Subject: A machine that roasts and slices doner by itself

Hello,

We supply snack bars and canteens. Our customers struggle to find people who will stand at a hot spit with a knife all day. We want an electric doner cutting robot for the bench: it roasts a standing stack of meat and slices it without a cook. We expect to sell 150 a year as a middle-priced product, so cost counts, but not above hygiene and safety.

A full stack weighs 150 kg and is up to 620 mm across and 760 mm high. The machine should slice its whole height, until a core no thicker than 100 mm is left. The user sets the slice by hand, at least from 1 to 4 mm. One cut from top to bottom, with the return, may take 10 seconds.

We want 8 kW of electric heat in five zones, one above another, each with its own control. Roasting must still work when the stack has become thin. The kitchens have a 400 V socket with three phases and neutral, 16 A, to IEC 60309.

In use, the machine may be 1.65 m high, 1.45 m wide and 1.7 m deep. Empty, it may weigh 270 kg.

The kitchen is hot and greasy, and everything is cleaned daily. The cutting unit, the spit and the trays must come off without tools. At least 12 litres of fat must be held between emptyings, and the cut meat must stay out of it.

An emergency stop must cut all motion and heat without relying on software. Nothing may cut while the knife's guard is off.

Please send us a design with your reasons, and say openly where it falls short.

The designer's answer:

**What the stack asks for**

The radius shrinks from 310 to 50 mm, so knife and heat must both follow the meat inward. The spit carries 150 kg of meat and about 10 kg of its own: 160 × 9.81 = 1,570 N. A full stack has an inertia of ½ × 150 × 0.31² = 7.2 kg m². Reaching 36°/s (0.63 rad/s) in half a second takes 9 N m.

**Who moves: knife, meat or heat**

1. **The knife travels and the stack stays.** Moving the stack to a fixed column would shift 160 kg; the travelling column with its head is about 65 kg. A jointed robot arm would also reach, but the path is only two straight lines, and an arm brings more joints to seal and a wider sweep to guard. I put a column on a sled at the left. It moves 350 mm to the rear, which brings the knife to the spit, and a carriage on it moves 860 mm up and down.

2. **The heater slides too.** Fixed 470 mm from the axis, its pane would stand 160 mm from a full stack but 420 mm from the core. It slides in by 290 mm and leans back by 0 to 15°. Five elements at a pitch of 160 mm heat from about 445 to 1,225 mm above the bench; the meat stands from 450 to 1,210.

**Turning 150 kg, and letting go**

3. **Worm drive below, loose bearing above.** A 3 N m stepper and a 30:1 worm reducer, counted at half efficiency, give 45 N m at the hub. A taper roller bearing carries the weight. The top bearing lifts by hand, so the spit comes out forward.

4. **A ball coupling.** A rigid dog would pass the drive's whole torque to anything jammed against the meat. Two balls on a radius of 13.5 mm stand in 45° grooves, so, friction apart, the spit climbs out at 1,570 × 0.0135 = 21 N m. It also centres itself when lowered. The price is that a light stack gets less torque: 0.13 N m for each kilogram.

5. **Floor ribs.** Two 10 × 24 mm bars take the load to the end walls. With half the load on each, 102 mm from the front wall of a 660 mm span, the stress is 68 N m / 960 mm³ = 71 MPa at most, without help from the floor.

**A head that hangs 448 mm to one side**

6. **Approach.** A ball screw of 10 mm lead moves the sled on two size 20 rails. The column stands outside them: 65 kg × 9.81 × 126 mm = 80 N m in the sled's neck of 175 × 15 mm, or 12 MPa. The sled stops 26 mm short of each end of its slot, since ISO 13854 asks 25 mm for a finger.

7. **A closed spine.** The column is a 120 × 80 × 4 mm tube, with a 68 mm wide window at its foot for the belt's idler. Slit open, it would be about 400 times softer in twist (3.2 million against 8,200 mm⁴).

8. **Stroke by toothed belt.** At 300 mm/s a 16 mm screw of 10 mm lead would turn at 1,800 rpm over a length of a metre, close to its whirling speed. The motor gives 4.5 × 3 / 0.0191 = 707 N at standstill and is rated at 400 N moving; carriage, arm and head weigh about 130 N. A belt doesn't hold by itself, so a 4 N m spring brake sits on the motor: 4 × 3 / 0.0191 = 628 N. Both belts lie in that holding path, so the head drops if one breaks. A spring balancer must carry the 130 N apart from the belts; its room in the column has to be worked out.

**The slice**

9. **Blade.** It is 140 mm across, of 420 steel at 54 HRC, at up to 4,000 rpm. The motor's 0.36 N m gives 5 N at the edge; whether that suits every meat must be tested.

10. **Feeler.** A sprung strip pivots 6 mm behind the edge, and the controller moves the column to hold its swing at 16°. An M6 screw shifts the knife against it by 4.5 mm, for slices of 0.5 to 5 mm.

11. **Washing.** Motor, blade and thickness screw form one unit. Pull its plug, undo one captive thumb screw, and it lifts off with its setting kept.

**Heat that grows and leans**

12. **Reflector.** It is welded at its foot alone. A rise of 420 K lengthens it by 854 × 18×10⁻⁶ × 420 = 6.5 mm; the forks at its head leave 9 mm.

13. **Tilt.** The heater, about 36 kg, has its centre of mass some 140 mm ahead of the pivot: 50 N m. A hand screw bears on a bar 100 mm behind the pivot with 500 N. Its thread holds by itself; two star knobs then lock the tilt.

14. **Slide.** A roller chain pulls with up to 5 / 0.0154, or about 320 N. Heater and carriage, 48 kg, need about 94 N at a friction of 0.2.

**Fat below, meat above**

15. The drip pan's spout feeds a pan that holds 16 litres up to its overflow. Slices land on lids that end ahead of the spout, about 150 mm from the axis. Cut nearer than that, or inside the rim of a meat plate, they fall on the plate or the drip pan: a chute on the head must lead them forward. Drawn forward 22 mm, the pan clears the spout and lifts out.

**Power, stop and cables**

16. Each zone draws 1,600 / 230 = 7 A. Two zones on L1, two on L2, and one with the pan's warmer and the controls on L3 give 13.9, 13.9 and 10 A.

17. The stop button and the guard switch act on a safety relay. It drops the heater, the drives' 48 V and the brake supply. The knife's motor is then laid on a resistor; I estimate 0.8 s to standstill. Once its switch trips, the guard can be off sooner than that; the switch must instead watch a screw that is captive in the guard, and whose remaining turns outlast the run-down, even the longer, unbraked one of a knife that is unplugged while it turns.

18. Energy chains of 55 mm radius carry the column's and the head's cables. The heater's cable hangs free between two glands. Where the head's cables leave the column, food-grade silicone fills the duct's mouth round them, since a bare mouth would let grease in. They travel with the duct, so they don't work the filling loose.

**Making 150 a year**

- Sheet parts: 304, laser-cut and folded. At this volume no press tool pays, so shapes keep to straight bends.
- Frame, arms and spine: sawn 304 tube, welded. Rail seats are milled in one set-up.
- Shafts, bosses and the spit's coupling: turned. Its hub and cap are 420, hardened to 48 HRC under the balls.
- Bearing housings of spit and knife: aluminium. Heater rollers: acetal, which runs dry.
- Bought: motors, reducer, rails, ball screw, belts, chain, elements, pane, switches and control gear, except the main board.
- Fixing screws without a lock nut: set with medium thread locker where they turn in metal, outside the heater.

**Order of assembly**

1. Weld base, post and guide beam; fit the feet.
2. Fit rails, sled, ball screw, spit drive, slide motor and pendant; lay the base's cables and close the deck.
3. Set up the column, then carriage, arm and covers.
4. Fit the feeler and shield; set the cutting unit on whole.
5. Fit the heater carriage, then the wired heater and its pane.
6. Hang the cabinet, connect the cables and fill the cable duct's mouth.
7. Lay in trays, spit and top bearing.

For service, the heater's rear cover comes off alone, and a hatch and an end cap open the arm's cable way.

**Check against the brief**

| Target | Verdict |
|---|---|
| Stack 150 kg, 620 × 760 mm | Room met: 64 mm to the column, and the bar ends 96 mm above the meat. Load not shown: the slotted 3 mm plate, overhung by 88 mm, has to be worked out |
| Core under 100 mm | Met at the end of travel: the edge reaches 36 mm from the axis, a 72 mm core. The end switch trips 20 mm earlier, at a 112 mm core, so the controller takes it as a mark to slow down, not to stop, and counts the motor's steps from there |
| Whole height | Missed: the edge stops about 10 mm above the plate at the very end of travel, and about 30 mm above it where the end switch trips; on a thin stack the splash shield, 120 mm below the edge, leaves about that much to cut by hand. The stroke must reach lower, shield and small plate must be reshaped to pass each other, and the feeler must fold up above the edge before it meets a plate; how the knife is then guided through the last of the meat has to be worked out |
| Slice 1 to 4 mm | Met by travel: 0.5 to 5 mm |
| Cut and return in 10 s | Met by travel: 2 × 860 / 300 = 5.7 s, with 4.3 s left for starts and stops; cut quality to be tested |
| 8 kW, five zones, 16 A socket | Met: 13.9 A at most |
| Roasting a thin stack | Met with the small plate: the pane comes within 140 mm of a 100 mm core; with the wide plate on, the slide halts at 225 mm until that plate is pulled out |
| Height, width, depth | Met without the fence, which must fit the brief's sizes too: about 1,473 mm with the head at its top (1,570 with the top bearing lifted); 1,303 mm at the pendant's widest swing; about 1,470 mm without the loose plug |
| 270 kg | Specified at 218 kg; the pieces add up to an estimated 241 kg, which leaves 29 kg for those still missing; to be weighed |
| Off without tools | Met for cutting unit, spit and trays; the splash shield is screwed, and needs hand screws for daily cleaning |
| 12 litres of fat, meat kept out | Fat met: 16 litres, below the lids; the overflow opens 58 mm above the bench and needs a vessel there. Meat missed on a thin stack, until the chute is added |
| Stop and guard without software | Stop met by circuit while its one contactor opens; a second, monitored, must cover a welded contact; guard missed while the blade runs down; stopping times to be tested |
| Middle price | Not costed; quotes are needed before release |

Other weak spots: the main switch is at the rear and must move within reach, the nylon brush in the base's slot holds grease and must give way to a wipeable seal, and the short screws in plastic and in the hot heater have no thread lock named yet. Nothing keeps people from the travelling knife, and the column closes to 54 mm from the cabinet, where ISO 13854 asks 120 mm for an arm: an interlocked fence must be added.

The model that follows still lacks the balancer, the guard's new switching, the fence, the second contactor, the chute and the deeper cut. All hold up its release: without the first four, people could be cut or burnt, without the chute slices lie in fat, and without the last the foot of the stack is left for a hand knife.

design.py (build123d, millimetres) builds the pieces and their assembly, and ends with product, the parts list, where each made piece names the folder of its shop programs. Its other words: bodies: what moves as one, the first standing still; joins: how the copies of a body hold; joints: a tree, each at 0 in the pose drawn; stops: copies that meet at the end of a range; couples: gears, screws, belts and cables; followers: pushed along until they touch; springs: their two ends; cables: drawn only; order: each copy with the way it comes from, and how far; show: about six seconds of the product at work; slings: cloth or cord fast to two bodies; bends: pressed aside as the other moves; carries: the load of its use; yearly: how many are made in a year; spec: the ratings, loads, sizes and flows of such a product; drives: what moves each axis; tools: tool points with their payload; unit: two parts of one bought reducer or screw. Part 1 of 8:

FILE: design.py
import math
from functools import cache

from build123d import *

# The machine's origin is on the bench under the spit. Each group of pieces has a datum of its own, named below.

# ---------------------------------------------------------------- sizes: base
BASE_HALF, BASE_FRONT, BASE_REAR, BASE_BOTTOM = 345, -104, 560, 70
TUB_T, WALL_T, SKIN_T, TRAY_T = 3, 2, 1.5, 1  # gauges
FLOOR = BASE_BOTTOM + TUB_T
PAN_Z, PAN_FALL = 244, 3  # the drip pan's underside at the spit, and its fall to the front
PAN = Location((0, 0, PAN_Z), (PAN_FALL, 0, 0))
PAN_RIM, DECK_DROP, RIB_X, RIB_SIZE = 17, 6.5, 145, 12
FEET = [(x, y) for x in (-300, 300) for y in (-66, 535)]
FOOT_BOSS_Z = 48
SIDE_HOLES = [(y, z) for y in (-26, 71) for z in (159, 181)]  # spare fixing holes in the right wall
FLOOR_RIB_X, FLOOR_RIB_W, FLOOR_RIB_H = 67, 10, 24
FRAME_TUBE, FRAME_WALL, FRAME_R = 60, 2, 4
POST_X, POST_Y, POST_FOOT, TOP_ARM_Z = -302, 590, 55, 1374
TOP_ARM_FRONT, TOP_ARM_KNEE, TOP_ARM_RAKE, STRUT_FALL = 14, 202, 22, 45
POST_TOP = TOP_ARM_Z - (POST_Y - TOP_ARM_KNEE) * math.tan(math.radians(STRUT_FALL))
STRAP_Z, STRAP_T, STRAP_PAD_T = TOP_ARM_Z + FRAME_TUBE / 2, 6, 3
STRAP_STUDS = [(POST_X + x, y) for x in (-18, 18) for y in (20, 76)]
PLUNGER_Z, SLEEVE_TOP, THUMB_Z, THUMB_WAY = 1324, 1422, 1386, (0.94, 0.34, 0)
BEAM_W, BEAM_H, BEAM_Z, BEAM_FRONT, BEAM_REAR = 40, 50, 248, 65, 830
GUIDE_X, GUIDE_Z, GUIDE_D, LUG_T = BASE_HALF + BEAM_W / 2, 328, 20, 8
TRACK_X, TRACK_Z, TRACK_W, TRACK_H, TRACK_WALL, TRACK_FRONT = POST_X + FRAME_TUBE / 2, 345, 16, 46, 3, 190
TRAY_FRONT, TRAY_RIM, MEAT_PAN_HALF, MEAT_PAN_FLOOR = -371, 222, 324, BASE_BOTTOM + WALL_T + TRAY_T
MEAT_PAN_REAR, MEAT_PAN_FOOT, MEAT_PAN_BACK_Z, PAN_DRAW = -124, -308, 198, 22  # drawn forward by PAN_DRAW, the pan clears the spout and lifts out level
LID_FRONT, LID_REAR, LID_LIP, PAN_RAIL_Y, PAN_RAIL_D = (-376.8, 196), (-154, 201), (-146, 208), -165, 10  # the lids end ahead of the spout, whose fat drips behind them
DRAIN, DRAIN_D, DRAIN_L, STANDPIPE_D, STANDPIPE_TOP = (260, -216), 27, 15, 22, 188  # 16 litres of fat stand below the lids; pulling the standpipe lets them out
WARMER_HALF, WARMER_REAR, WARMER_T, WARMER_SPACER = 150, -180, 12, 15  # the warmer is drawn up against the floor that the meat pan stands on
WARMER_Z = BASE_BOTTOM - WARMER_T - WARMER_SPACER - SKIN_T

# ---------------------------------------------------------------- sizes: spit
SPIT = Location((0, 0, 0), (0, 0, -26))
BRIDGE_Z, BRIDGE_T, BRIDGE_HALF = 170, 4, 60
WORM_Y, WORM_Z, WORM_FACE, WORM_RATIO = 40, 129, 78, 30  # size 40 worm reducer
TAPER_Z, SPIT_BEARING_Z, SPIT_SEAL_Z, HUB_Z, HUB_PIN_Z = 184, 216, 232, 242, 250
HUB_D, HUB_STEP_D, CAP_Z, HUB_TOP, CAP_TOP = 50, 40, 264, 274, 281
CAP_RELIEF = 0.3  # the cap bears on the hub's top face alone, and its skirt stands this clear of the shoulder
DRIVE_BALL, CENTRE_BALL, BALL_CIRCLE, CENTRE_BALL_Z = 10, 8, 13.5, 282.4
BALL_POCKET_D, BALL_POCKET_L, BALL_LIP_D, BALL_BOSS_TOP = 10.2, 6.5, 9.6, 282.9  # no ball can leave the cap with a greasy spit
CUP_D, CUP_Z, CUP_FLOOR, CUP_TOP = 60, 270, 282, 300
GROOVE_APEX = HUB_TOP + DRIVE_BALL / 2 * (1 + math.sqrt(2))
PLATE_Z, PLATE_T, WIDE_PLATE_D, SMALL_PLATE_D = 447, 3, 444, 322
SPIT_BAR, SPIT_BAR_TOP = 15, 1306
SPIT_KEY_Z, SPIT_KEY_L, SPIT_KEY_W = 130, 40, 6  # DIN 6885 key

# ---------------------------------------------------------------- sizes: approach axis
APPROACH = 350  # brings the edge to 36 from the axis of the spit
BED_T, SLED_T, SLED_FRONT, SLED_REAR, SLED_NECK, SLED_TOE = 8, 15, -45, 165, 130, -68
RAIL_SEAT, RAIL_SEAT_W = 0.5, 24  # milled seats; each rail is pushed against the shoulder of its seat
FINGER_GAP = 26  # left between the sled and each end of its slot, ISO 13854
SLOT_FRONT, SLOT_REAR = SLED_FRONT - FINGER_GAP, SLED_NECK + APPROACH + FINGER_GAP
BED_Z = FLOOR + BED_T
RAIL_20 = dict(w=20, h=17.5, top=30, wide=44, long=77.5, steel=50.5, holes=(36, 32), thread=5, sink=8.5)
RAIL_15 = dict(w=15, h=15, top=28, wide=34, long=61.4, steel=39.4, holes=(26, 26), thread=4, sink=5.3)
RAIL_PITCH = 60
BASE_RAILS, BASE_RAIL_START, BASE_RAIL_L, BASE_RAIL_END, BASE_BLOCKS = (-295, -175), -72, 600, 30, (-5, 125)
SLED_Z = BED_Z - RAIL_SEAT + RAIL_20["top"]
RISER_T, SUPPORT_H = 10, 25
SCREW_X, SCREW_Z, SCREW_LEAD = -110, BED_Z + RISER_T + SUPPORT_H, 10
SCREW_FRONT, SCREW_REAR, NUT_FACE, NUT_BLOCK_T, APPROACH_MOTOR_Y = -53, 378, 5, 20, 456
SUPPORT_HOLES = [(-23, 0), (23, 0)], [(x, y) for x in (-23, 23) for y in (-6.5, 6.5)]  # BF12 and BK12
NUT_HOLES = [(19 * math.cos(math.radians(a)), 19 * math.sin(math.radians(a))) for a in (45, 135, 225, 315)]
BUFFER_H, STOP_X, STOP_T = 15, -235, 6
SWITCH_LEAD, SWITCH_GAP = 20, 2  # a switch looks from the side, and trips this far ahead of its buffer
NEMA_23 = dict(side=56.4, pitch=47.14, hole=5.3, flange=5, pilot=38.1, d=8, shaft=21, flat=3.5)
NEMA_34 = dict(side=86, pitch=69.6, hole=6.5, flange=9, pilot=73, d=14, shaft=37, flat=0)
KEYS = {12: (4, 2.5, 1.8), 14: (5, 3, 2.3)}  # DIN 6885, by the shaft: width, depth in the shaft, depth in the hub

# ---------------------------------------------------------------- sizes: column and stroke
COLUMN_X = -448
COLUMN = Location((COLUMN_X, 0, 0))
COLUMN_HALF, COLUMN_FLAT, COLUMN_FRONT, COLUMN_CHAMFER, COLUMN_REAR, COLUMN_TOP = 74, 57, -85, -70, 156, 1328
HOOD_REAR, HOOD_BOTTOM, HOOD_KNEE, CAP_FALL = 236, 1165, 1228, 51
STRIP_HALF, SLOT_W, FILTER_HALF, FILTER_FRONT, FILTER_Z = 18, 18, 35.5, -125, 1222
STROKE_UP, STROKE_DOWN = 90, 770
FOOT_Z, FOOT_T = SLED_Z + SLED_T, 10
SPINE_W, SPINE_D, SPINE_T, SPINE_R, SPINE_Y, SPINE_TOP, CROWN_T = 120, 80, 4, 6, -30, 1212, 8  # a closed tube, against twist; SPINE_Y is the seat of its rails
SPINE_FRONT = SPINE_Y - RAIL_SEAT
SPINE_REAR = SPINE_FRONT + SPINE_D
IDLER_WINDOW, IDLER_WINDOW_TOP, IDLER_WINDOW_R = 34, 202, 8
LIFT_RAIL_X, LIFT_RAIL_START, LIFT_RAIL_L, LIFT_RAIL_END, LIFT_BLOCKS = 46, 177, 1030, 35, (986, 1076)
CARRIAGE_Y, CARRIAGE_T, CARRIAGE_TOP, CLAMP_Z, CLAMP_T = SPINE_Y - RAIL_15["top"], 6, 1107, 1059, 10
CLAMP_PLATE_T, TOOTH_D, TOOTH_H, CLAMP_TEETH, CLAMP_L = 5, 3, 2.2, 18, 94  # nine teeth of each end bear 830 N
LINK_W, LINK_H, LINK_PITCH, LINK_R, LINK_Y = 30, 18, 20, 55, SPINE_REAR + 12  # the energy chain behind the spine, and the face that it is screwed to
LINK_MOVING, LINK_SPARE = 1040, 15  # its moving end, and the straight that is left at each end of the stroke
LINK_FIXED = LINK_MOVING - (STROKE_DOWN - STROKE_UP) / 2
LINK_LOOP = LINK_FIXED - STROKE_UP / 2 - LINK_SPARE
DRAG_W, DRAG_Z, DRAG_FIXED, DRAG_LOOP = 55, 159, 330, 360  # the approach's energy chain: width, height of its moving end, its fixed end and its bend
DRAG_FLOOR, DRAG_TURN_X, DRAG_TRAY = DRAG_Z - 2 * LINK_R - LINK_H / 2, -412, (245, 556)  # its cables come along the tray beside it, and turn into its fixed end
FLAG_X, FLAG_Z, FLAG_TOP = -71, 1000, 1060  # the arm that takes the energy chain along and trips the stroke's switches
DUCT_W, DUCT_H, DUCT_Z, DUCT_REAR, DUCT_L = 10, 20, 1031, -70, 30  # leads the head's cables through the left slot
BELT_PITCH, BELT_BACK, BELT_LAND = 5, 1.17, 0.57  # HTD 5M
LIFT_TEETH, BIG_TEETH, SMALL_TEETH, BELT_CENTRES = 24, 54, 18, 147.2  # a belt of 480
LIFT_R, BIG_R, SMALL_R = (n * BELT_PITCH / math.tau for n in (LIFT_TEETH, BIG_TEETH, SMALL_TEETH))
AXLE_Y, AXLE_Z, IDLER_Z = CARRIAGE_Y + CLAMP_T + BELT_BACK + LIFT_R, 1266, 172
LIFT_MOTOR_Y, LIFT_MOTOR_L = AXLE_Y + BELT_CENTRES, 80
CHEEK_T, LEFT_CHEEK_X, RIGHT_CHEEK_X, CHEEK_TOP, REDUCTION_X = 10, -28, 32, 1320, 52  # inner faces
AXLE_KEY_L, AXLE_KEYS = 20, ((14, 0), (12, REDUCTION_X + 3))  # the shaft and the place of each key
IDLER_SET, MOTOR_SET, CHAIN_SET = 5, 2, 3  # travel to each side, to tension the belts and the chain
BRACE_W, BRACE_H, BRACE_RISE, BRACE_START, BRACKET_T = 50, 40, 35, (-138, 1058), 4
BRACKET_EDGE = [(-103, 968), (-190, 1061)]
ARM_TUBE, ARM_FRONT, ARM_Z, ARM_LEFT, ARM_RIGHT = 50, -500, 1231, -449, -122
SHOE_Z, SHOE_T = 1201, 3
SHOE = [(ARM_LEFT - 2, ARM_FRONT), (-305, ARM_FRONT), (-305, -294), (-490, -294)]
BRACE_L = (SHOE_Z - BRACE_START[1]) / math.sin(math.radians(BRACE_RISE))
HATCH_X, HATCH_Y, HATCH_W, HATCH_L, HATCH_LAP = -420, -375, 60, 104, 14  # a window in the shoe's lid reaches both grommets

# ---------------------------------------------------------------- sizes: cutting head
KNIFE_RISE = 16
HEAD = Location((0, -410, 1297), (KNIFE_RISE, 0, 0))  # on the knife's axis, at the face plate; y points at the meat
BLADE_D, BLADE_T, BLADE_Y, BLADE_BEVEL, BLADE_PIN_R = 140, 2, 3, 12, 9.5
BLADE_LOCK_R, BLADE_LOCK_D = 55, 5.2  # a 5 mm pin through face plate and blade holds the spindle while the blade screw is turned
HOUSING_HALF, HOUSING_FLAT, HOUSING_TOP, HOUSING_TAIL, FACE_T = 50, 30, 46, -166, 3
FACE_HALF, FACE_TOP, FACE_BOTTOM, GUARD_Y = 73.5, 80, -45, 10
KNIFE_BED_HALF, KNIFE_BED_T, KNIFE_BED_TAIL, KNIFE_BED_BOTTOM = 48, 4, -146, -63
GUIDE_PINS, GUIDE_PIN_Z, THIN, THICK = (-123, -24), -7, -1.6, 2.9  # slices of 0.5 to 5
GUARD_PIN_Z, GUARD_SWITCH_AT = -13, (-404, 1266)
SADDLE_W, SADDLE_T, BED_PLAY = 32, 6, 0.25  # the bed straddles the cradle's beam, and one thumb screw draws it down
SPINDLE_CASE_D, SPINDLE_CASE_L, SPINDLE_PCD, SPINDLE_SET_Y = 58, 42, 50, -37
CRADLE_W, CRADLE_H, CRADLE_Z, CRADLE_RIGHT, CRADLE_CHEEK_T = 40, 20, 1222, 135, 6
FEELER_Y, FEELER_Z, FEELER_REST, FEELER_SWING = -392, 1225, 25, 30
FEELER_WORK = 16  # the controller holds this swing: the knee then lies a slice behind the edge, and follows the meat 7 inward and 4 outward
FEELER_LEFT, FEELER_RIGHT, FEELER_LUG_T, FEELER_D, FEELER_FLAT = -106, 127, 3, 8, 3
LEVER_R, LEVER_STOP_R, LEVER_STOP_AT, SPRING_SPAN = 26, 15, 125, 52
PULL, PIN_BOSS_X, PIN_BOSS_L = 7, CRADLE_RIGHT + CRADLE_CHEEK_T, 28

# ---------------------------------------------------------------- sizes: heater
HEATER_TILT, TILT_RANGE = 2, 15
SLIDE_IN, SLIDE_OUT, WIDE_PLATE_LIMIT, SLIDE_LEAD = 290, 10, 225, 6  # the pane's handle stays 5 clear of the small plate; a switch trips SLIDE_LEAD ahead of each stop
HEATER = Location((0, 480, 410), (-HEATER_TILT, 0, 0))  # under the window's middle; y runs to the rear
HEATER_H, HEATER_BACK, HEATER_T, HEATER_END_T = 870, 135, 1.2, 2
PILLAR = [(129, 10), (129, -8), (160, -30), (172, -56)]
KNOB_FACE = [(236, -12), (285, 58)]
RIGHT_PILLAR = [*PILLAR, (232, -56), *KNOB_FACE, (285, HEATER_BACK), (260, HEATER_BACK)]
LEFT_PILLAR = [(-197, HEATER_BACK), (-222, HEATER_BACK), (-222, -56), *[(-x, y) for x, y in PILLAR[::-1]]]
KNOB_WAY = Vector(KNOB_FACE[1][1] - KNOB_FACE[0][1], KNOB_FACE[0][0] - KNOB_FACE[1][0]).normalized()
KNOB_PANEL = HEATER * Plane((Vector(KNOB_FACE[0]) + Vector(KNOB_FACE[1])) / 2, Vector(0, 0, 1).cross(KNOB_WAY), KNOB_WAY).location
KNOBS = [287 + 100 * k for k in range(5)]
HANDLE_Z, HANDLE_PITCH = 90, 110
WINDOW_HALF, WINDOW_Z, WINDOW_TOP, REFLECTOR_Y = 118, 32, 828, 42
PANE_W, PANE_H, PANE_T, PANE_Y, PANE_Z = 228, 850, 4, -6, 8  # it hangs free in front of its frame, and passes between the wings' posts
PANE_CLIP_X, PANE_LIP, PANE_EYE_D, PANE_EYE_Z = 90, 8, 18, 838
REFLECTOR_HALF, WOOL_T, SHIELD_TOP, TERMINAL_Z, BACK_RIB_Z, BACK_SEAM = 127, 25, 845, 250, 138, 152
REFLECTOR_TOP, GROWTH, FORK_X, FORK_GRIP = 856, 9, 60, 10  # the reflector is welded at its foot alone; it grows by up to 6.5, and slides in two forks
HATCH_LEFT, HATCH_RIGHT, HATCH_Z = 45, 122, 16  # the back cover reaches down here, behind the lowest element's terminals
WOOL_HALF, WOOL_Y = REFLECTOR_HALF + WOOL_T, REFLECTOR_Y + HEATER_T + WOOL_T
SHIELD_Y, TAIL_Y, TAIL_STUD = WOOL_Y + HEATER_T, 30, 8  # the elements' cold tails end behind the heat shield
ELEMENT_FLANGE_W, ELEMENT_FLANGE_T, EARTH_STUD_L = 16, 1.5, 10  # a flange joins both ends of the sheath, and carries its earth post
ZONES, PASSES, PASS_PITCH, COIL_HALF, COIL_D = [105 + 160 * k for k in range(5)], 8, 19, 90, 8
WING_X, WING_Y, WING_Z, WING_ANGLES, WING_SHUT, WING_OPEN = 123, -22, 112, (40, 30), -90, 42
DOUBLER_T = 4
WIRE_D, WIRE_R, WIRE_HALF, WIRE_OUT, WIRE_IN, WIRE_FOOT, WIRE_TOP = 4, 6, 26, 24, -1, 20, 64
TILT_MID, TILT_X, TILT_Y, TILT_Z, TILT_ARM, TILT_T, TILT_PLAY, STAND_T = 35, 145, 200, 15, 120, 4, 1.6, 5
TILT_PIVOT = (HEATER * Pos(TILT_MID, TILT_Y, TILT_Z)).position
TILT_BAR_W, TILT_BAR_T, TILT_TAIL, TILT_LEVER = 40, 10, 116, 100  # the hand screw bears on a bar TILT_LEVER behind the pivot: 500 N, for 1 N m at the knob
TILT_BRIDGE_Z, TILT_SCREW_X, TILT_SCREW_D, TILT_SCREW_L = 505, 135, 10, 65
SLIDE_Z, SLIDE_T, SLIDE_FRONT, SLIDE_REAR, SLIDE_LEFT, SLIDE_RIGHT = 381, 4, 515, 824, -254, 392
BUSH_BLOCKS, BUSH_BLOCK_T, ROLLERS, ROLLER_D = (SLIDE_FRONT + 2, 800), 10, (530, 790), 39
CHAIN_PITCH, CHAIN_TEETH, CHAIN_SPAN, CHAIN_X, CHAIN_Y, CHAIN_Z, CHAIN_H = 9.525, 10, 65, 372, 160, 206, 8.2  # 06B
CHAIN_R = CHAIN_PITCH / 2 / math.sin(math.pi / CHAIN_TEETH)
CHAIN_END = CHAIN_Y + CHAIN_SPAN * CHAIN_PITCH
HANGER_REAR, COVER_X = 818, 398
TAB_FRONT, TAB_REAR, TAB_T, TAB_Z = 693, 740, 4, CHAIN_Z + CHAIN_R + CHAIN_H / 2

# ---------------------------------------------------------------- sizes: cabinet and pendant
CABINET_LEFT, CABINET_RIGHT, CABINET_FRONT, CABINET_REAR = -515, POST_X - FRAME_TUBE / 2, POST_Y - FRAME_TUBE / 2, 830
CABINET_Z, CABINET_TOP, DOOR_X, CABINET_LUGS = 200, 1123, -555, (488, 912)
CABINET_Y = (CABINET_FRONT + CABINET_REAR) / 2
PANEL = Plane((-350, CABINET_Y, 0), (0, -1, 0), (-1, 0, 0)).location  # the mounting plate's face
DOOR = Plane((DOOR_X, CABINET_Y, 0), (0, -1, 0), (-1, 0, 0)).location
BOARD_W, BOARD_H, BOARD_T, BOARD_Z, BOARD_LIFT = 160, 100, 1.6, 1030, 10
BOARD_HOLES = [(x, y) for x in (-75, 75) for y in (-45, 45)]
BOARD_PLUGS = [(x, -41) for x in range(-66, 67, 12)]
DRIVERS, DRIVER_Z, SUPPLY_Z, LINE_FILTER_AT, DIN_Z = (-78, -26, 26, 78), 890, 650, (-45, 485), 400
SUPPLIES = [(40, (115, 240, 41)), (-70, (55, 194, 26))]  # 48 V and 24 V: place and size
FAN_Z, OUTLET_Z, DOOR_FRAME_W, DOOR_GAP, SEAL_W, SEAL_T = 310, 1030, 22, 2, 10, 3
DOOR_HINGES, HINGE_AT, LOCK_AT, SWITCH_AT = (330, 990), (-516, 835), (90, 660), (-470, 520)
LOCK_REACH = DOOR_X - CABINET_LEFT - WALL_T
BAR_WAYS, BAR_PITCH, BAR_SPAN, BAR_W, BAR_H = 8, 9, 84, 9, 10  # an earth bar, with one wire to each way
STUD_FLANGE_D, STUD_FLANGE_T = 6.5, 1  # the flange of an M5 weld stud, ISO 13918 PT
BRAKE_UNITS = [((60, 485), (36, 44, 50)), ((50, 295), (40, 76, 20))]  # the knife's brake relay and resistor: place and size
MAINS_GLAND, CABINET_GROMMETS = (-480, 780), [(-400, 780), (-400, 720), (-400, 660), (-470, 620), (-470, 680)]
PENDANT_AT, PENDANT_TURN, PENDANT_RANGE = (322, 215), 29, (-2, 95)
PENDANT = Location((*PENDANT_AT, 0), (0, 0, PENDANT_TURN))
PAD_T, PIVOT_T, PIVOT_SHIM, PIVOT_SHOULDER, PIVOT_STOP_R, PIVOT_STOP_D = 8, 20, 1, 25, 25, 12
PIVOT_WASHER = 2
PIVOT_SPRING = PIVOT_SHOULDER - PIVOT_SHIM - PIVOT_T - PIVOT_WASHER  # the room that the seated shoulder leaves the wave washer
PIVOT_TOP = BASE_BOTTOM - PAD_T - PIVOT_SHIM
PIVOT_Z = PIVOT_TOP - PIVOT_T
SWING_W, SWING_H, SWING_START, SWING_KNEE, SWING_FALL, SWING_RISE = 40, 20, -35, -205, 10, 55
SWING_KNEE_Z = PIVOT_Z + PIVOT_T / 2 - (SWING_START - SWING_KNEE) * math.tan(math.radians(SWING_FALL))
HOOD_BACK, HOOD_FRONT, HOOD_HALVES, HOOD_TOP = -300, -403, (77, 98), 408
BOX_FRONT, BOX_HALF, BOX_Z, BOX_TOP, SCREEN_Z, STOP_Z = -378, 67.5, 115, 377, 280, 155

# ---------------------------------------------------------------- sketches and features
X, Y, Z = Vector(1, 0, 0), Vector(0, 1, 0), Vector(0, 0, 1)
CUT, COMMON = Mode.SUBTRACT, Mode.INTERSECT
UP, DOWN = (Align.CENTER, Align.CENTER, Align.MIN), (Align.CENTER, Align.CENTER, Align.MAX)
PITCH = {3: 0.5, 4: 0.7, 5: 0.8, 6: 1, 8: 1.25, 10: 1.5, 12: 1.75}
CLEARANCE = {3: 3.4, 4: 4.5, 5: 5.5, 6: 6.6, 8: 9, 10: 11}
CLINCH = {4: (5.4, 7.9, 2), 5: (6.4, 8.7, 2), 6: (8.7, 11, 4)}  # self-clinching nuts: shank, body, height
GRIP, LIGHT_GRIP = 0.01, 0.003  # on the radius, where a bearing is pressed in, and where a small one goes on its shaft (k5)
POINT = math.tan(math.radians(31))  # a drill's cone, for each mm of radius


def XY(z=0):
    return Plane.XY.offset(z)


def YZ(x=0):
    return Plane.YZ.offset(x)


def XZ(y=0):
    """Extrusions from this plane run to the front."""
    return Plane.XZ.offset(-y)


def seat(point, way):
    """A place on a face whose outside lies toward way."""
    return Plane(point, Y if abs(Vector(way).X) > 0.99 else X - Vector(way) * X.dot(Vector(way).normalized()) / Vector(way).length, way).location


def polar(r, degrees, about=(0, 0)):
    return about[0] + r * math.cos(math.radians(degrees)), about[1] + r * math.sin(math.radians(degrees))


def grid(us, vs):
    return [(u, v) for u in us for v in vs]


def square(pitch, other=None):
    return grid((-pitch / 2, pitch / 2), (-(other or pitch) / 2, (other or pitch) / 2))


def outline(*corners):
    """A closed sketch. A third number rounds a corner or, if negative, chamfers it."""
    if sum(a[0] * b[1] - a[1] * b[0] for a, b in zip(corners, corners[1:] + corners[:1])) < 0:
        corners = corners[::-1]
    points, spans = [Vector(c[0], c[1]) for c in corners], []
    for k, (p, corner) in enumerate(zip(points, corners)):
        size = corner[2] if len(corner) > 2 else 0
        back, on = (points[k - 1] - p).normalized(), (points[(k + 1) % len(points)] - p).normalized()
        half = math.radians(back.get_angle(on)) / 2
        reach = size / math.tan(half) if size > 0 else -size
        crown = p + (back + on).normalized() * (size / math.sin(half) - size) if size > 0 else None
        spans.append((p + back * reach, crown, p + on * reach))
    edges = []
    for (a, crown, b), after in zip(spans, spans[1:] + spans[:1]):
        if crown is not None:
            edges.append(Edge.make_three_point_arc(a, crown, b))
        edges += [Edge.make_line(p, q) for p, q in ((a, b if crown is None else a), (b, after[0])) if (p - q).length > 1e-5]
    return Face(Wire(edges))


def rect(u0, u1, v0, v1, r=0):
    return outline((u0, v0, r), (u1, v0, r), (u1, v1, r), (u0, v1, r))


def circle(d, centre=(0, 0)):
    return Pos(*centre) * Face(Wire.make_circle(d / 2))


def hexagon(flats):
    return outline(*[polar(flats / math.sqrt(3), 60 * k) for k in range(6)])


def arc_slot(r, start, end, w, about=(0, 0)):
    with BuildSketch() as slot:
        SlotArc(Edge.make_three_point_arc(*[polar(r, a, about) for a in (start, (start + end) / 2, end)]), w)
    return slot.sketch


def d_hole(d, flat):
    with BuildSketch() as hole:
        Circle(d / 2)
        add(rect(-d, d, flat, d), mode=CUT)
    return hole.sketch


def box_section(w, h, wall=FRAME_WALL, r=FRAME_R):
    return Face(rect(-w / 2, w / 2, -h / 2, h / 2, r).outer_wire(), [rect(wall - w / 2, w / 2 - wall, wall - h / 2, h / 2 - wall, r - wall).outer_wire()])


def lathed(*corners):
    """Half a section, as (radius, height), to be revolved about Z."""
    return Plane.XZ * outline(*corners)


def bend_radius(t):
    return t if t < 3 else t + 1


def left_of(a, b):
    return Z.cross(Vector(b) - Vector(a)).normalized()


def folded(line, t, r=None):
    """The section of a folded strip: the line is one face of it, and the metal lies to its left."""
    near, far, r = [], [], r or bend_radius(t)
    for k, p in enumerate(line):
        before, after = left_of(*line[max(k - 1, 0):][:2]), left_of(*line[min(k, len(line) - 2):][:2])
        q, turn = Vector(p) + (before + after) * (t / (1 + before.dot(after))), before.cross(after).Z
        near.append((*p, (r + t * (turn > 0)) * (abs(turn) > 1e-6)))
        far.append((q.X, q.Y, (r + t * (turn < 0)) * (abs(turn) > 1e-6)))
    return outline(*near, *far[::-1])


def fold(face, a, b, t, angle):
    """A bend on the edge from a to b of a sheet that lies on face, left of that edge. Gives the plane of the next flat: x from b back to a, y outward."""
    out, along = -left_of(a, b), Vector(b) - Vector(a)
    axis = Axis(Vector(b) + Z * (bend_radius(t) + t if angle > 0 else -bend_radius(t)), along * -math.copysign(1, angle))
    edge = Face(Wire.make_polygon([Vector(a), Vector(b), Vector(b) + Z * t, Vector(a) + Z * t]))
    add(face.location * Solid.revolve(edge, abs(angle), axis))
    turn = Location((0, 0, 0), axis.direction, abs(angle))
    return Plane(face.location * Pos(axis.position) * turn * Pos(-axis.position) * Plane(Vector(b), out.cross(Z), Z).location)


def flange(face, a, b, t, *legs, lap=0):
    """An edge flange of one or more legs, each (angle, flat length); lap lets the first leg close its corners."""
    length = (Vector(b) - Vector(a)).length
    for angle, flat in legs:
        face = fold(face, a, b, t, angle)
        extrude(face * rect(-lap, length + lap, 0, flat), t)
        a, b, lap = (length, flat), (0, flat), 0


def tray(face, corners, heights, t):
    """A flat with an upright flange on each side; corners run anticlockwise round the outside, and a height of 0 leaves a side plain."""
    zone, sides = bend_radius(t) + t, list(zip(corners, corners[1:] + corners[:1]))
    lines = [(left_of(a, b), left_of(a, b).dot(Vector(a)) + zone * (h > 0)) for (a, b), h in zip(sides, heights)]
    inner = [((d * n.Y - e * m.Y) / m.cross(n).Z, (e * m.X - d * n.X) / m.cross(n).Z) for (m, d), (n, e) in zip(lines[-1:] + lines, lines)]
    extrude(face * outline(*inner), t)
    for a, b, h in zip(inner, inner[1:] + inner[:1], heights):
        if h:
            flange(face, a, b, t, (90, h - zone), lap=(bend_radius(t) * 0.75 - 0.2) * all(heights))


def mitred(section, length, start=0, end=0):
    """A length of tube along Y; each end is sawn at its angle about X."""
    extrude(XZ(length + 100) * section, length + 200)
    for y, angle, keep in ((0, start, Keep.TOP), (length, end, Keep.BOTTOM)):
        split(bisect_by=Plane((0, y, 0), X, (0, *polar(1, -angle))), keep=keep)


def drill(places, d, depth, pointed=False):
    with Locations(*places):
        Cylinder(d / 2, depth, align=DOWN, mode=CUT)
        if pointed:
            with Locations((0, 0, -depth)):
                Cone(0, d / 2, d / 2 * POINT, align=DOWN, mode=CUT)


def blind_tap(places, d, depth):
    drill(places, d, depth)
    drill(places, d - PITCH[d], depth + 2 * PITCH[d], pointed=True)


def thread_of(name):
    d, length = SCREWS[name][0].split(" M")[-1].split("x")[:2]
    return int(d), float(length.split(",")[0])


def seats_of(name, datum):
    return [datum.inverse() * place for place in SCREWS[name][1]]


def clear(*names, datum=Location()):
    """Clearance holes for these sets of screws."""
    for name in names:
        drill(seats_of(name, datum), CLEARANCE[thread_of(name)[0]], thread_of(name)[1])


def clinch(*names, datum=Location()):
    """Holes for the clinch nuts that take these sets of screws."""
    for name in names:
        drill(seats_of(name, datum), CLINCH[thread_of(name)[0]][0], thread_of(name)[1])


def keyway(shaft, z, length):
    """A keyway on the +x side of a shaft."""
    w, depth, _ = KEYS[shaft]
    return YZ(shaft / 2 - depth) * rect(-w / 2, w / 2, z - length / 2, z + length / 2, w / 2)


def tap(*names, datum=Location(), blind=False):
    """Tapped holes for these sets of screws."""
    for name in names:
        d, length = thread_of(name)
        if blind:
            blind_tap(seats_of(name, datum), d, length + 1.5)
        else:
            drill(seats_of(name, datum), d, length + 6)


def on(datum, way, points):
    return [datum * seat(p, way) for p in points]


def on_top(datum, z, points, way=Z):
    return on(datum, way, [(u, v, z) for u, v in points])


def behind(name, grip):
    """Where the nuts of a set of screws stand."""
    return [place * seat((0, 0, -grip), -Z) for place in SCREWS[name][1]]


def deck_z(y):
    return PAN_Z + y * math.tan(math.radians(PAN_FALL)) - DECK_DROP / math.cos(math.radians(PAN_FALL))


def rail_holes(length, end):
    return [end + RAIL_PITCH * k for k in range(int((length - end - 8) // RAIL_PITCH) + 1)]


# ---------------------------------------------------------------- where the units sit
HERE = Location()
SPIT_MOTOR = seat((WORM_FACE, WORM_Y, WORM_Z), -X)
APPROACH_MOTOR = seat((SCREW_X, APPROACH_MOTOR_Y, SCREW_Z), -Y)
LIFT_MOTOR = COLUMN * seat((RIGHT_CHEEK_X, LIFT_MOTOR_Y, AXLE_Z), X)
LIFT_AXLE = COLUMN * seat((0, AXLE_Y, AXLE_Z), X)
LIFT_IDLER = COLUMN * seat((0, AXLE_Y, IDLER_Z), X)
BRAKE = LIFT_MOTOR * seat((0, 0, -LIFT_MOTOR_L), -Z)
ENCODER = LIFT_AXLE * seat((0, 0, LEFT_CHEEK_X - CHEEK_T), -Z)
BALL_NUT = seat((SCREW_X, NUT_FACE, SCREW_Z), -Y)
SUPPORTS = [Location((SCREW_X, y, BED_Z)) for y in (SCREW_FRONT - 12.5, SCREW_REAR + 12.5)]
STOP_ANGLES = [Location((STOP_X, SLED_FRONT - BUFFER_H, BED_Z)), Location((STOP_X, SLED_REAR + APPROACH + BUFFER_H, BED_Z), (0, 0, 180))]
STOP_HEIGHT, STOP_TONGUE, STOP_SWITCH_X = SLED_Z + SLED_T / 2 - BED_Z, 60, 21
BASE_RAIL_SEATS = [Location((x, BASE_RAIL_START, BED_Z - RAIL_SEAT), (0, 0, 90)) for x in BASE_RAILS]
BASE_BLOCK_SEATS = [rail * Pos(y - BASE_RAIL_START, 0, 0) for rail in BASE_RAIL_SEATS for y in BASE_BLOCKS]
LIFT_RAIL_SEATS = [COLUMN * Plane((x, SPINE_Y, LIFT_RAIL_START), Z, -Y).location for x in (-LIFT_RAIL_X, LIFT_RAIL_X)]
LIFT_BLOCK_SEATS = [rail * Pos(z - LIFT_RAIL_START, 0, 0) for rail in LIFT_RAIL_SEATS for z in LIFT_BLOCKS]
LIFT_BUFFERS = [COLUMN * seat((0, CARRIAGE_Y - CARRIAGE_T / 2, z), way) for z, way in ((FOOT_Z + FOOT_T, Z), (SPINE_TOP, -Z))]
STROKE_SENSORS = on(COLUMN, Y, [(-22, LINK_Y - WALL_T - SWITCH_GAP, z) for z in (FLAG_TOP + STROKE_UP - SWITCH_LEAD, FLAG_Z - STROKE_DOWN + SWITCH_LEAD)])
LINK_ENDS = [(-1, LINK_MOVING), (1, LINK_FIXED)]
LINK_HOLES = [[(side * (LINK_R - LINK_H / 2 - 7), LINK_Y + 3, z - dz) for dz in (7, 23)] for side, z in LINK_ENDS]
DRAG_HOLES = [on(COLUMN, Y, [(side * (DRAG_W / 2 + 8), COLUMN_REAR - SKIN_T + 3, DRAG_Z) for side in (-1, 1)]), on_top(COLUMN, DRAG_FLOOR + 3, [(side * (DRAG_W / 2 + 8), DRAG_FIXED + 8) for side in (-1, 1)])]
END_SENSORS = [angle * seat((STOP_SWITCH_X, BUFFER_H + SWITCH_LEAD, FOOT_Z + SWITCH_GAP - BED_Z), -Z) for angle in STOP_ANGLES]
SLIDE_SENSORS = on_top(HERE, TAB_Z + TAB_T + 3.5, [(CHAIN_X, y) for y in (TAB_FRONT - SLIDE_IN + SLIDE_LEAD, TAB_FRONT - WIDE_PLATE_LIMIT, TAB_REAR + SLIDE_OUT - SLIDE_LEAD)], -Z)
KNIFE = HEAD * seat((0, 0, 0), Y)  # z along the knife's axis
FEELER = seat((0, FEELER_Y, FEELER_Z), X)  # z along the pivot; x points at the meat, y up
SLIDE_MOTOR = seat((BASE_HALF - TUB_T, CHAIN_Y, CHAIN_Z), X)
CHAIN_IDLER = seat((CHAIN_X, CHAIN_END, CHAIN_Z), X)
TILT_CHEEKS = [HEATER * Location((TILT_MID, 0, TILT_Z + TILT_ARM / 2), (0, turn, 0)) for turn in (0, 180)]


def tilt_screw_z(lean):
    """The height of the hand screw's shoulder, with its round tip on the tail bar of a heater that leans back so far."""
    lean, r = math.radians(lean), TILT_SCREW_D / 2
    return TILT_PIVOT.Z + (TILT_ARM / 2 + TILT_BAR_T / 2 + r) / math.cos(lean) - TILT_LEVER * math.tan(lean) - r + TILT_SCREW_L


TILT_SCREW = Pos(TILT_SCREW_X, TILT_PIVOT.Y + TILT_LEVER, tilt_screw_z(HEATER_TILT))
WING_PIVOTS = [HEATER * Pos(side * WING_X, WING_Y, 0) for side in (1, -1)]
ELEMENTS = [HEATER * Pos(0, REFLECTOR_Y, z) for z in ZONES]
REGULATORS = [KNOB_PANEL * Pos(0, z, 0) for z in KNOBS]
HEATER_TERMINAL = HEATER * seat((0, SHIELD_Y, TERMINAL_Z), Y)
HINGES = [Location((*HINGE_AT, z)) for z in DOOR_HINGES]
SCREEN, STOP_BUTTON = (PENDANT * seat((0, BOX_FRONT, z), -Y) for z in (SCREEN_Z, STOP_Z))
RESET_BUTTON = PENDANT * seat((42, -355, BOX_Z), -Z)
PIVOT_STOP = (PENDANT_AT[0] - PIVOT_STOP_R, PENDANT_AT[1])
THUMB = Pos(0, 0, THUMB_Z) * seat((0, 0, 0), THUMB_WAY)
THUMB_SEAT = Pos(0, 0, -STRAP_Z) * THUMB * Pos(0, 0, 14)
BALL_SCREW = seat((SCREW_X, 0, SCREW_Z), Y)
LIPS = [side * (STRIP_HALF + x) for x in (-0.2, SLOT_W + 0.2) for side in (1, -1)]
PIN_BOSS = FEELER * Pos(0, 0, PIN_BOSS_X)
SPRING_ENDS = [(FEELER_LEFT + 4, y, FEELER_Z + LEVER_R) for y in (FEELER_Y - SPRING_SPAN + 2, FEELER_Y - 2)]
THICKNESS = HEAD * seat((0, HOUSING_TAIL - WALL_T, 0), -Y)
KNIFE_MOTOR = KNIFE * Pos(0, 0, -FACE_T - SPINDLE_CASE_L - 3)
CHAIN = seat((CHAIN_X, CHAIN_Y, CHAIN_Z), X)
ROLLER_SEATS = [seat((SLIDE_LEFT, y, TRACK_Z - 0.5), -X) for y in ROLLERS]
EARTH_BARS = [PANEL * Pos(-56, 285), HEATER_TERMINAL * Pos(-20, -50)]
EARTH_STUDS = [HEATER_TERMINAL * Pos(-90, -50), DOOR * seat((-100, 460, -WALL_T), -Z), seat((-40, BASE_REAR - WALL_T, 120), -Y), COLUMN * Pos(-30, 130, FOOT_Z + FOOT_T), PANEL * Pos(-20, 325)]
EARTH_TAGS = [stud * Pos(0, 0, STUD_FLANGE_T) for stud in EARTH_STUDS]
LOCK, SWITCH = DOOR * Pos(*LOCK_AT), seat((SWITCH_AT[0], CABINET_REAR, SWITCH_AT[1]), Y)
BRAKE_SEATS = [PANEL * Location(place, 90) for place, _ in BRAKE_UNITS]
LINE_FILTER, MAINS_PLUG = PANEL * Location(LINE_FILTER_AT, 90), seat((-380, 900, 32), X)
GRILLES = [DOOR * Pos(0, z) for z in (FAN_Z, OUTLET_Z)]
REDUCER_HOLES = [polar(37.5, 45 + 90 * k) for k in range(4)]
SPINDLE_HOLES = [polar(SPINDLE_PCD / 2, 30 + 120 * k) for k in range(3)]
FACE_HOLES = [polar(SPINDLE_PCD / 2 - 3, 90 + 120 * k) for k in range(3)]
BRAKE_HOLES = [polar(30, 90 + 120 * k) for k in range(3)]
SLIDE_MOTOR_HOLES = grid((-14, 26), (-14, 14))
SCREEN_HOLES = square(97, 138)
TILE_HOLES, FRAME_HOLES = [(-80, 0), (80, 0)], [(-70, 13), (70, 13)]
SENSOR_HOLES = [(0, -11.5), (0, 11.5)]
CLAMP_HOLES = grid((-18, 18), (CLAMP_Z - 41, CLAMP_Z, CLAMP_Z + 41))
CLAMP_FACE = CARRIAGE_Y + CLAMP_T + BELT_BACK + BELT_LAND
BACK_HOLES = grid((-208, 271), (215, 520, 830))
LUG_HOLES = [(-363, z + dz) for z in CABINET_LUGS for dz in (-30, 30)]
WARMER_HOLES = [(x, (TRAY_FRONT + WARMER_REAR) / 2) for x in (-110, 110)]
REAR_GROMMETS = on(HERE, Y, [(x, BASE_REAR, 170) for x in (-190, -140)])
FLOOR_GROMMETS = on_top(HERE, BASE_BOTTOM, [(250, 215), (110, -60)], -Z)
ARM_GROMMET = seat((ARM_RIGHT + CRADLE_CHEEK_T, ARM_FRONT + 25, ARM_Z + 26), X)
HEATER_GLAND, SIDE_GLAND = HEATER * seat((-165, HEATER_BACK + HEATER_END_T, 100), Y), seat((CABINET_RIGHT, 765, 793), X)
WARMER_GROMMET, KNIFE_SOCKET = seat((110, WARMER_REAR, WARMER_Z + 15), Y), HEAD * seat((-HOUSING_HALF, -75, 14), -X)
SPINE_GROMMET, SENSOR_GROMMETS = COLUMN * seat((-8, SPINE_REAR, 160), Y), on(HERE, Y, [(x, ARM_FRONT + ARM_TUBE, ARM_Z + ARM_TUBE / 2) for x in (-170, -200)])
SHOE_GROMMET, TUBE_GROMMET = Pos(COLUMN_X, -345, SHOE_Z + SHOE_T), Pos(HATCH_X, ARM_FRONT + ARM_TUBE / 2, ARM_Z + FRAME_WALL)
GUARD_SWITCH, BED_SCREW = seat((-FACE_HALF - 0.2 - SKIN_T - SWITCH_GAP, *GUARD_SWITCH_AT), X), seat((0, ARM_FRONT + CRADLE_W / 2, CRADLE_Z), -Z)
SWING = PENDANT * Location((0, SWING_START, PIVOT_Z + PIVOT_T / 2), (180 + SWING_FALL, 0, 0))
SWING_GROMMET = seat((0, 45, -SWING_H / 2), -Z)
PANE_CLIPS = [HEATER * Pos(x, 0, z) for z in (PANE_Z, PANE_EYE_Z + math.sqrt(PANE_EYE_D**2 - WALL_T**2) / 2) for x in (-PANE_CLIP_X, PANE_CLIP_X)]

HANDLE_SEATS = [HEATER * seat((x, y, WIRE_FOOT), Y * side) for y, side in ((PANE_Y - PANE_T, -1), (PANE_Y, 1)) for x in (-WIRE_HALF, WIRE_HALF)]
TILT_PIVOTS, TILT_CLAMPS = ([HEATER * seat((TILT_MID + side * TILT_X, TILT_Y, z), X * side) for side in (1, -1)] for z in (TILT_Z, TILT_Z + TILT_ARM))
TIE_MOUNTS = on(HERE, -Y, [(-497, CABINET_REAR - WALL_T, 600), (-535, CABINET_REAR - WALL_T, 420)])
PIN_4 = [seat((ARM_RIGHT, *polar(LEVER_STOP_R, LEVER_STOP_AT, (FEELER_Y, FEELER_Z))), X), seat((ARM_RIGHT, FEELER_Y - SPRING_SPAN, FEELER_Z + LEVER_R), X)]

# Each set of screws: its standard, and the faces that its heads bear on.
# Those on the drives, the arm and the cutting unit that have no lock nut are set with medium thread locker.
SCREWS = {
    "Deck screw": ("ISO7380 M5x8", on_top(PAN, SKIN_T - DECK_DROP, grid((-280, 0, 280), (BASE_FRONT + 14, BASE_REAR - 12)))),
    "Bed screw": ("ISO4762 M6x16", on_top(HERE, BED_Z, grid((-324, -147), (-35, 150, 330, 510)))),
    "Brush screw": ("ISO7380 M4x6", on(HERE, -X, [(-BASE_HALF - 2, y, FOOT_Z + 16) for y in range(-50, 500, 135)])),
    "Base rail screw": ("ISO4762 M5x16", [rail * Pos(x, 0, RAIL_20["h"] - RAIL_20["sink"]) for rail in BASE_RAIL_SEATS for x in rail_holes(BASE_RAIL_L, BASE_RAIL_END)]),
    "Sled screw": ("ISO4762 M5x20", [block * Pos(x, y, RAIL_20["top"] + SLED_T) for block in BASE_BLOCK_SEATS for x, y in square(*RAIL_20["holes"])]),
    "Support screw": ("ISO4762 M6x50", [support * Pos(x, y, RISER_T + 32.5) for support, holes in zip(SUPPORTS, SUPPORT_HOLES) for x, y in holes]),
    "Nut screw": ("ISO4762 M5x20", on_top(BALL_NUT, -10, NUT_HOLES, -Z)),
    "Nut block screw": ("ISO4762 M6x30", on_top(HERE, FOOT_Z + NUT_BLOCK_T, [(x, NUT_FACE - NUT_BLOCK_T / 2) for x in (-190, -162)])),
    "Motor angle screw": ("ISO4762 M5x10", on_top(HERE, BED_Z + 3, [(SCREW_X + x, APPROACH_MOTOR_Y - 28) for x in (-21, 21)])),
    "Approach motor screw": ("ISO4762 M5x16", on_top(APPROACH_MOTOR, -NEMA_23["flange"], square(NEMA_23["pitch"]), -Z)),
    "Coupling screw": ("ISO4026 M4x6", [BALL_SCREW * seat((0, -r - 6, SCREW_REAR + z), -Y) for r, z in ((4.5, 41), (NEMA_23["flat"], 61))]),
    "Stop angle screw": ("ISO4762 M5x12", [angle * Pos(x, 28, STOP_T) for angle in STOP_ANGLES for x in (-20, 2)]),
    "Bridge screw": ("ISO4762 M6x12", on_top(HERE, FLOOR + BRIDGE_T, grid((-48, 48), (-73, 96)))),
    "Reducer screw": ("ISO4762 M6x20", on_top(HERE, BRIDGE_Z + BRIDGE_T + 8, REDUCER_HOLES)),
    "Spit motor screw": ("ISO4762 M5x12", on_top(SPIT_MOTOR, -NEMA_23["flange"], square(NEMA_23["pitch"]), -Z)),
    "Cap set screw": ("ISO4026 M5x8", [SPIT * seat((side * HUB_D / 2, 0, CAP_Z + 5), X * side) for side in (-1, 1)]),
    "Slide motor screw": ("ISO7380 M4x10", on_top(SLIDE_MOTOR, TUB_T, SLIDE_MOTOR_HOLES)),
    "Sprocket set screw": ("ISO4026 M4x6", [SLIDE_MOTOR * seat((0, 10, 18), Y)]),
    "Chain idler screw": ("ISO4762 M6x50", on(HERE, -X, [(BASE_HALF, CHAIN_END, CHAIN_Z)])),
    "Guide bar screw": ("ISO4762 M8x20", on(HERE, Y, [(GUIDE_X, BEAM_REAR, GUIDE_Z)])),
    "Track stop screw": ("ISO4762 M6x10", on(HERE, X, [(TRACK_X + TRACK_WALL, ROLLERS[0] - SLIDE_IN - ROLLER_D / 2 - 5, TRACK_Z - 0.5)])),
    "Foot plate screw": ("ISO4762 M8x20", on_top(COLUMN, FOOT_Z + FOOT_T, grid((-46, 46), (-56, 112)))),
    "Lift rail screw": ("ISO4762 M4x14", [rail * Pos(x, 0, RAIL_15["h"] - RAIL_15["sink"]) for rail in LIFT_RAIL_SEATS for x in rail_holes(LIFT_RAIL_L, LIFT_RAIL_END)]),
    "Carriage screw": ("ISO4762 M4x10", [block * Pos(x, y, RAIL_15["top"] + CARRIAGE_T) for block in LIFT_BLOCK_SEATS for x, y in square(*RAIL_15["holes"])]),
    "Clamp screw": ("ISO4762 M4x22", on(COLUMN, Y, [(x, CLAMP_FACE + CLAMP_PLATE_T, z) for x, z in CLAMP_HOLES])),
    "Chain arm screw": ("ISO7380 M4x8", on(COLUMN, -Y, [(-56, CARRIAGE_Y - CARRIAGE_T - WALL_T, DUCT_Z + dz) for dz in (-9, 9)])),
    "Moving end screw": ("ISO7380 M4x8", on(COLUMN, Y, LINK_HOLES[0])),
    "Fixed end screw": ("ISO7380 M4x10", on(COLUMN, Y, LINK_HOLES[1])),
    "Drag flange screw": ("ISO7380 M4x8", DRAG_HOLES[0]),
    "Drag foot screw": ("ISO7380 M4x8", DRAG_HOLES[1]),
    "Lift idler screw": ("ISO4017 M6x55", on_top(LIFT_IDLER, 22, [(0, 0)])),
    "Cheek screw": ("ISO4762 M5x20", on_top(COLUMN, SPINE_TOP, grid((LEFT_CHEEK_X - CHEEK_T / 2, RIGHT_CHEEK_X + CHEEK_T / 2), (-50, 58)), -Z)),
    "Lift motor screw": ("ISO4762 M6x30", on_top(LIFT_MOTOR, -NEMA_34["flange"], square(NEMA_34["pitch"]), -Z)),
    "Brake screw": ("ISO4762 M4x20", on_top(BRAKE, 15, BRAKE_HOLES)),
    "Encoder screw": ("ISO4762 M3x8", on_top(ENCODER, 2, [(0, -23), (0, 23)])),
    "Encoder set screw": ("ISO4026 M3x3", [ENCODER * seat((0, -9, 23), -Y)]),
    "Axle set screw": ("ISO4026 M4x5", [LIFT_AXLE * seat((0, 12, -20.5), Y), LIFT_AXLE * seat((0, 11, REDUCTION_X + 12), Y)]),
    "Pinion set screw": ("ISO4026 M4x5", [LIFT_MOTOR * seat((0, 12, REDUCTION_X - RIGHT_CHEEK_X + 13), Y)]),
    "Cap frame screw": ("ISO10642 M5x20", on_top(COLUMN, COLUMN_TOP, [(LEFT_CHEEK_X - CHEEK_T / 2, 12), (RIGHT_CHEEK_X + CHEEK_T / 2, 12), (RIGHT_CHEEK_X + CHEEK_T / 2, 60)])),
    "Cap screw": ("ISO7380 M5x10", on_top(COLUMN, COLUMN_TOP + WALL_T, grid((-64, 64), (-48, 50, 140)) + grid((-46, 46), (-75,)))),
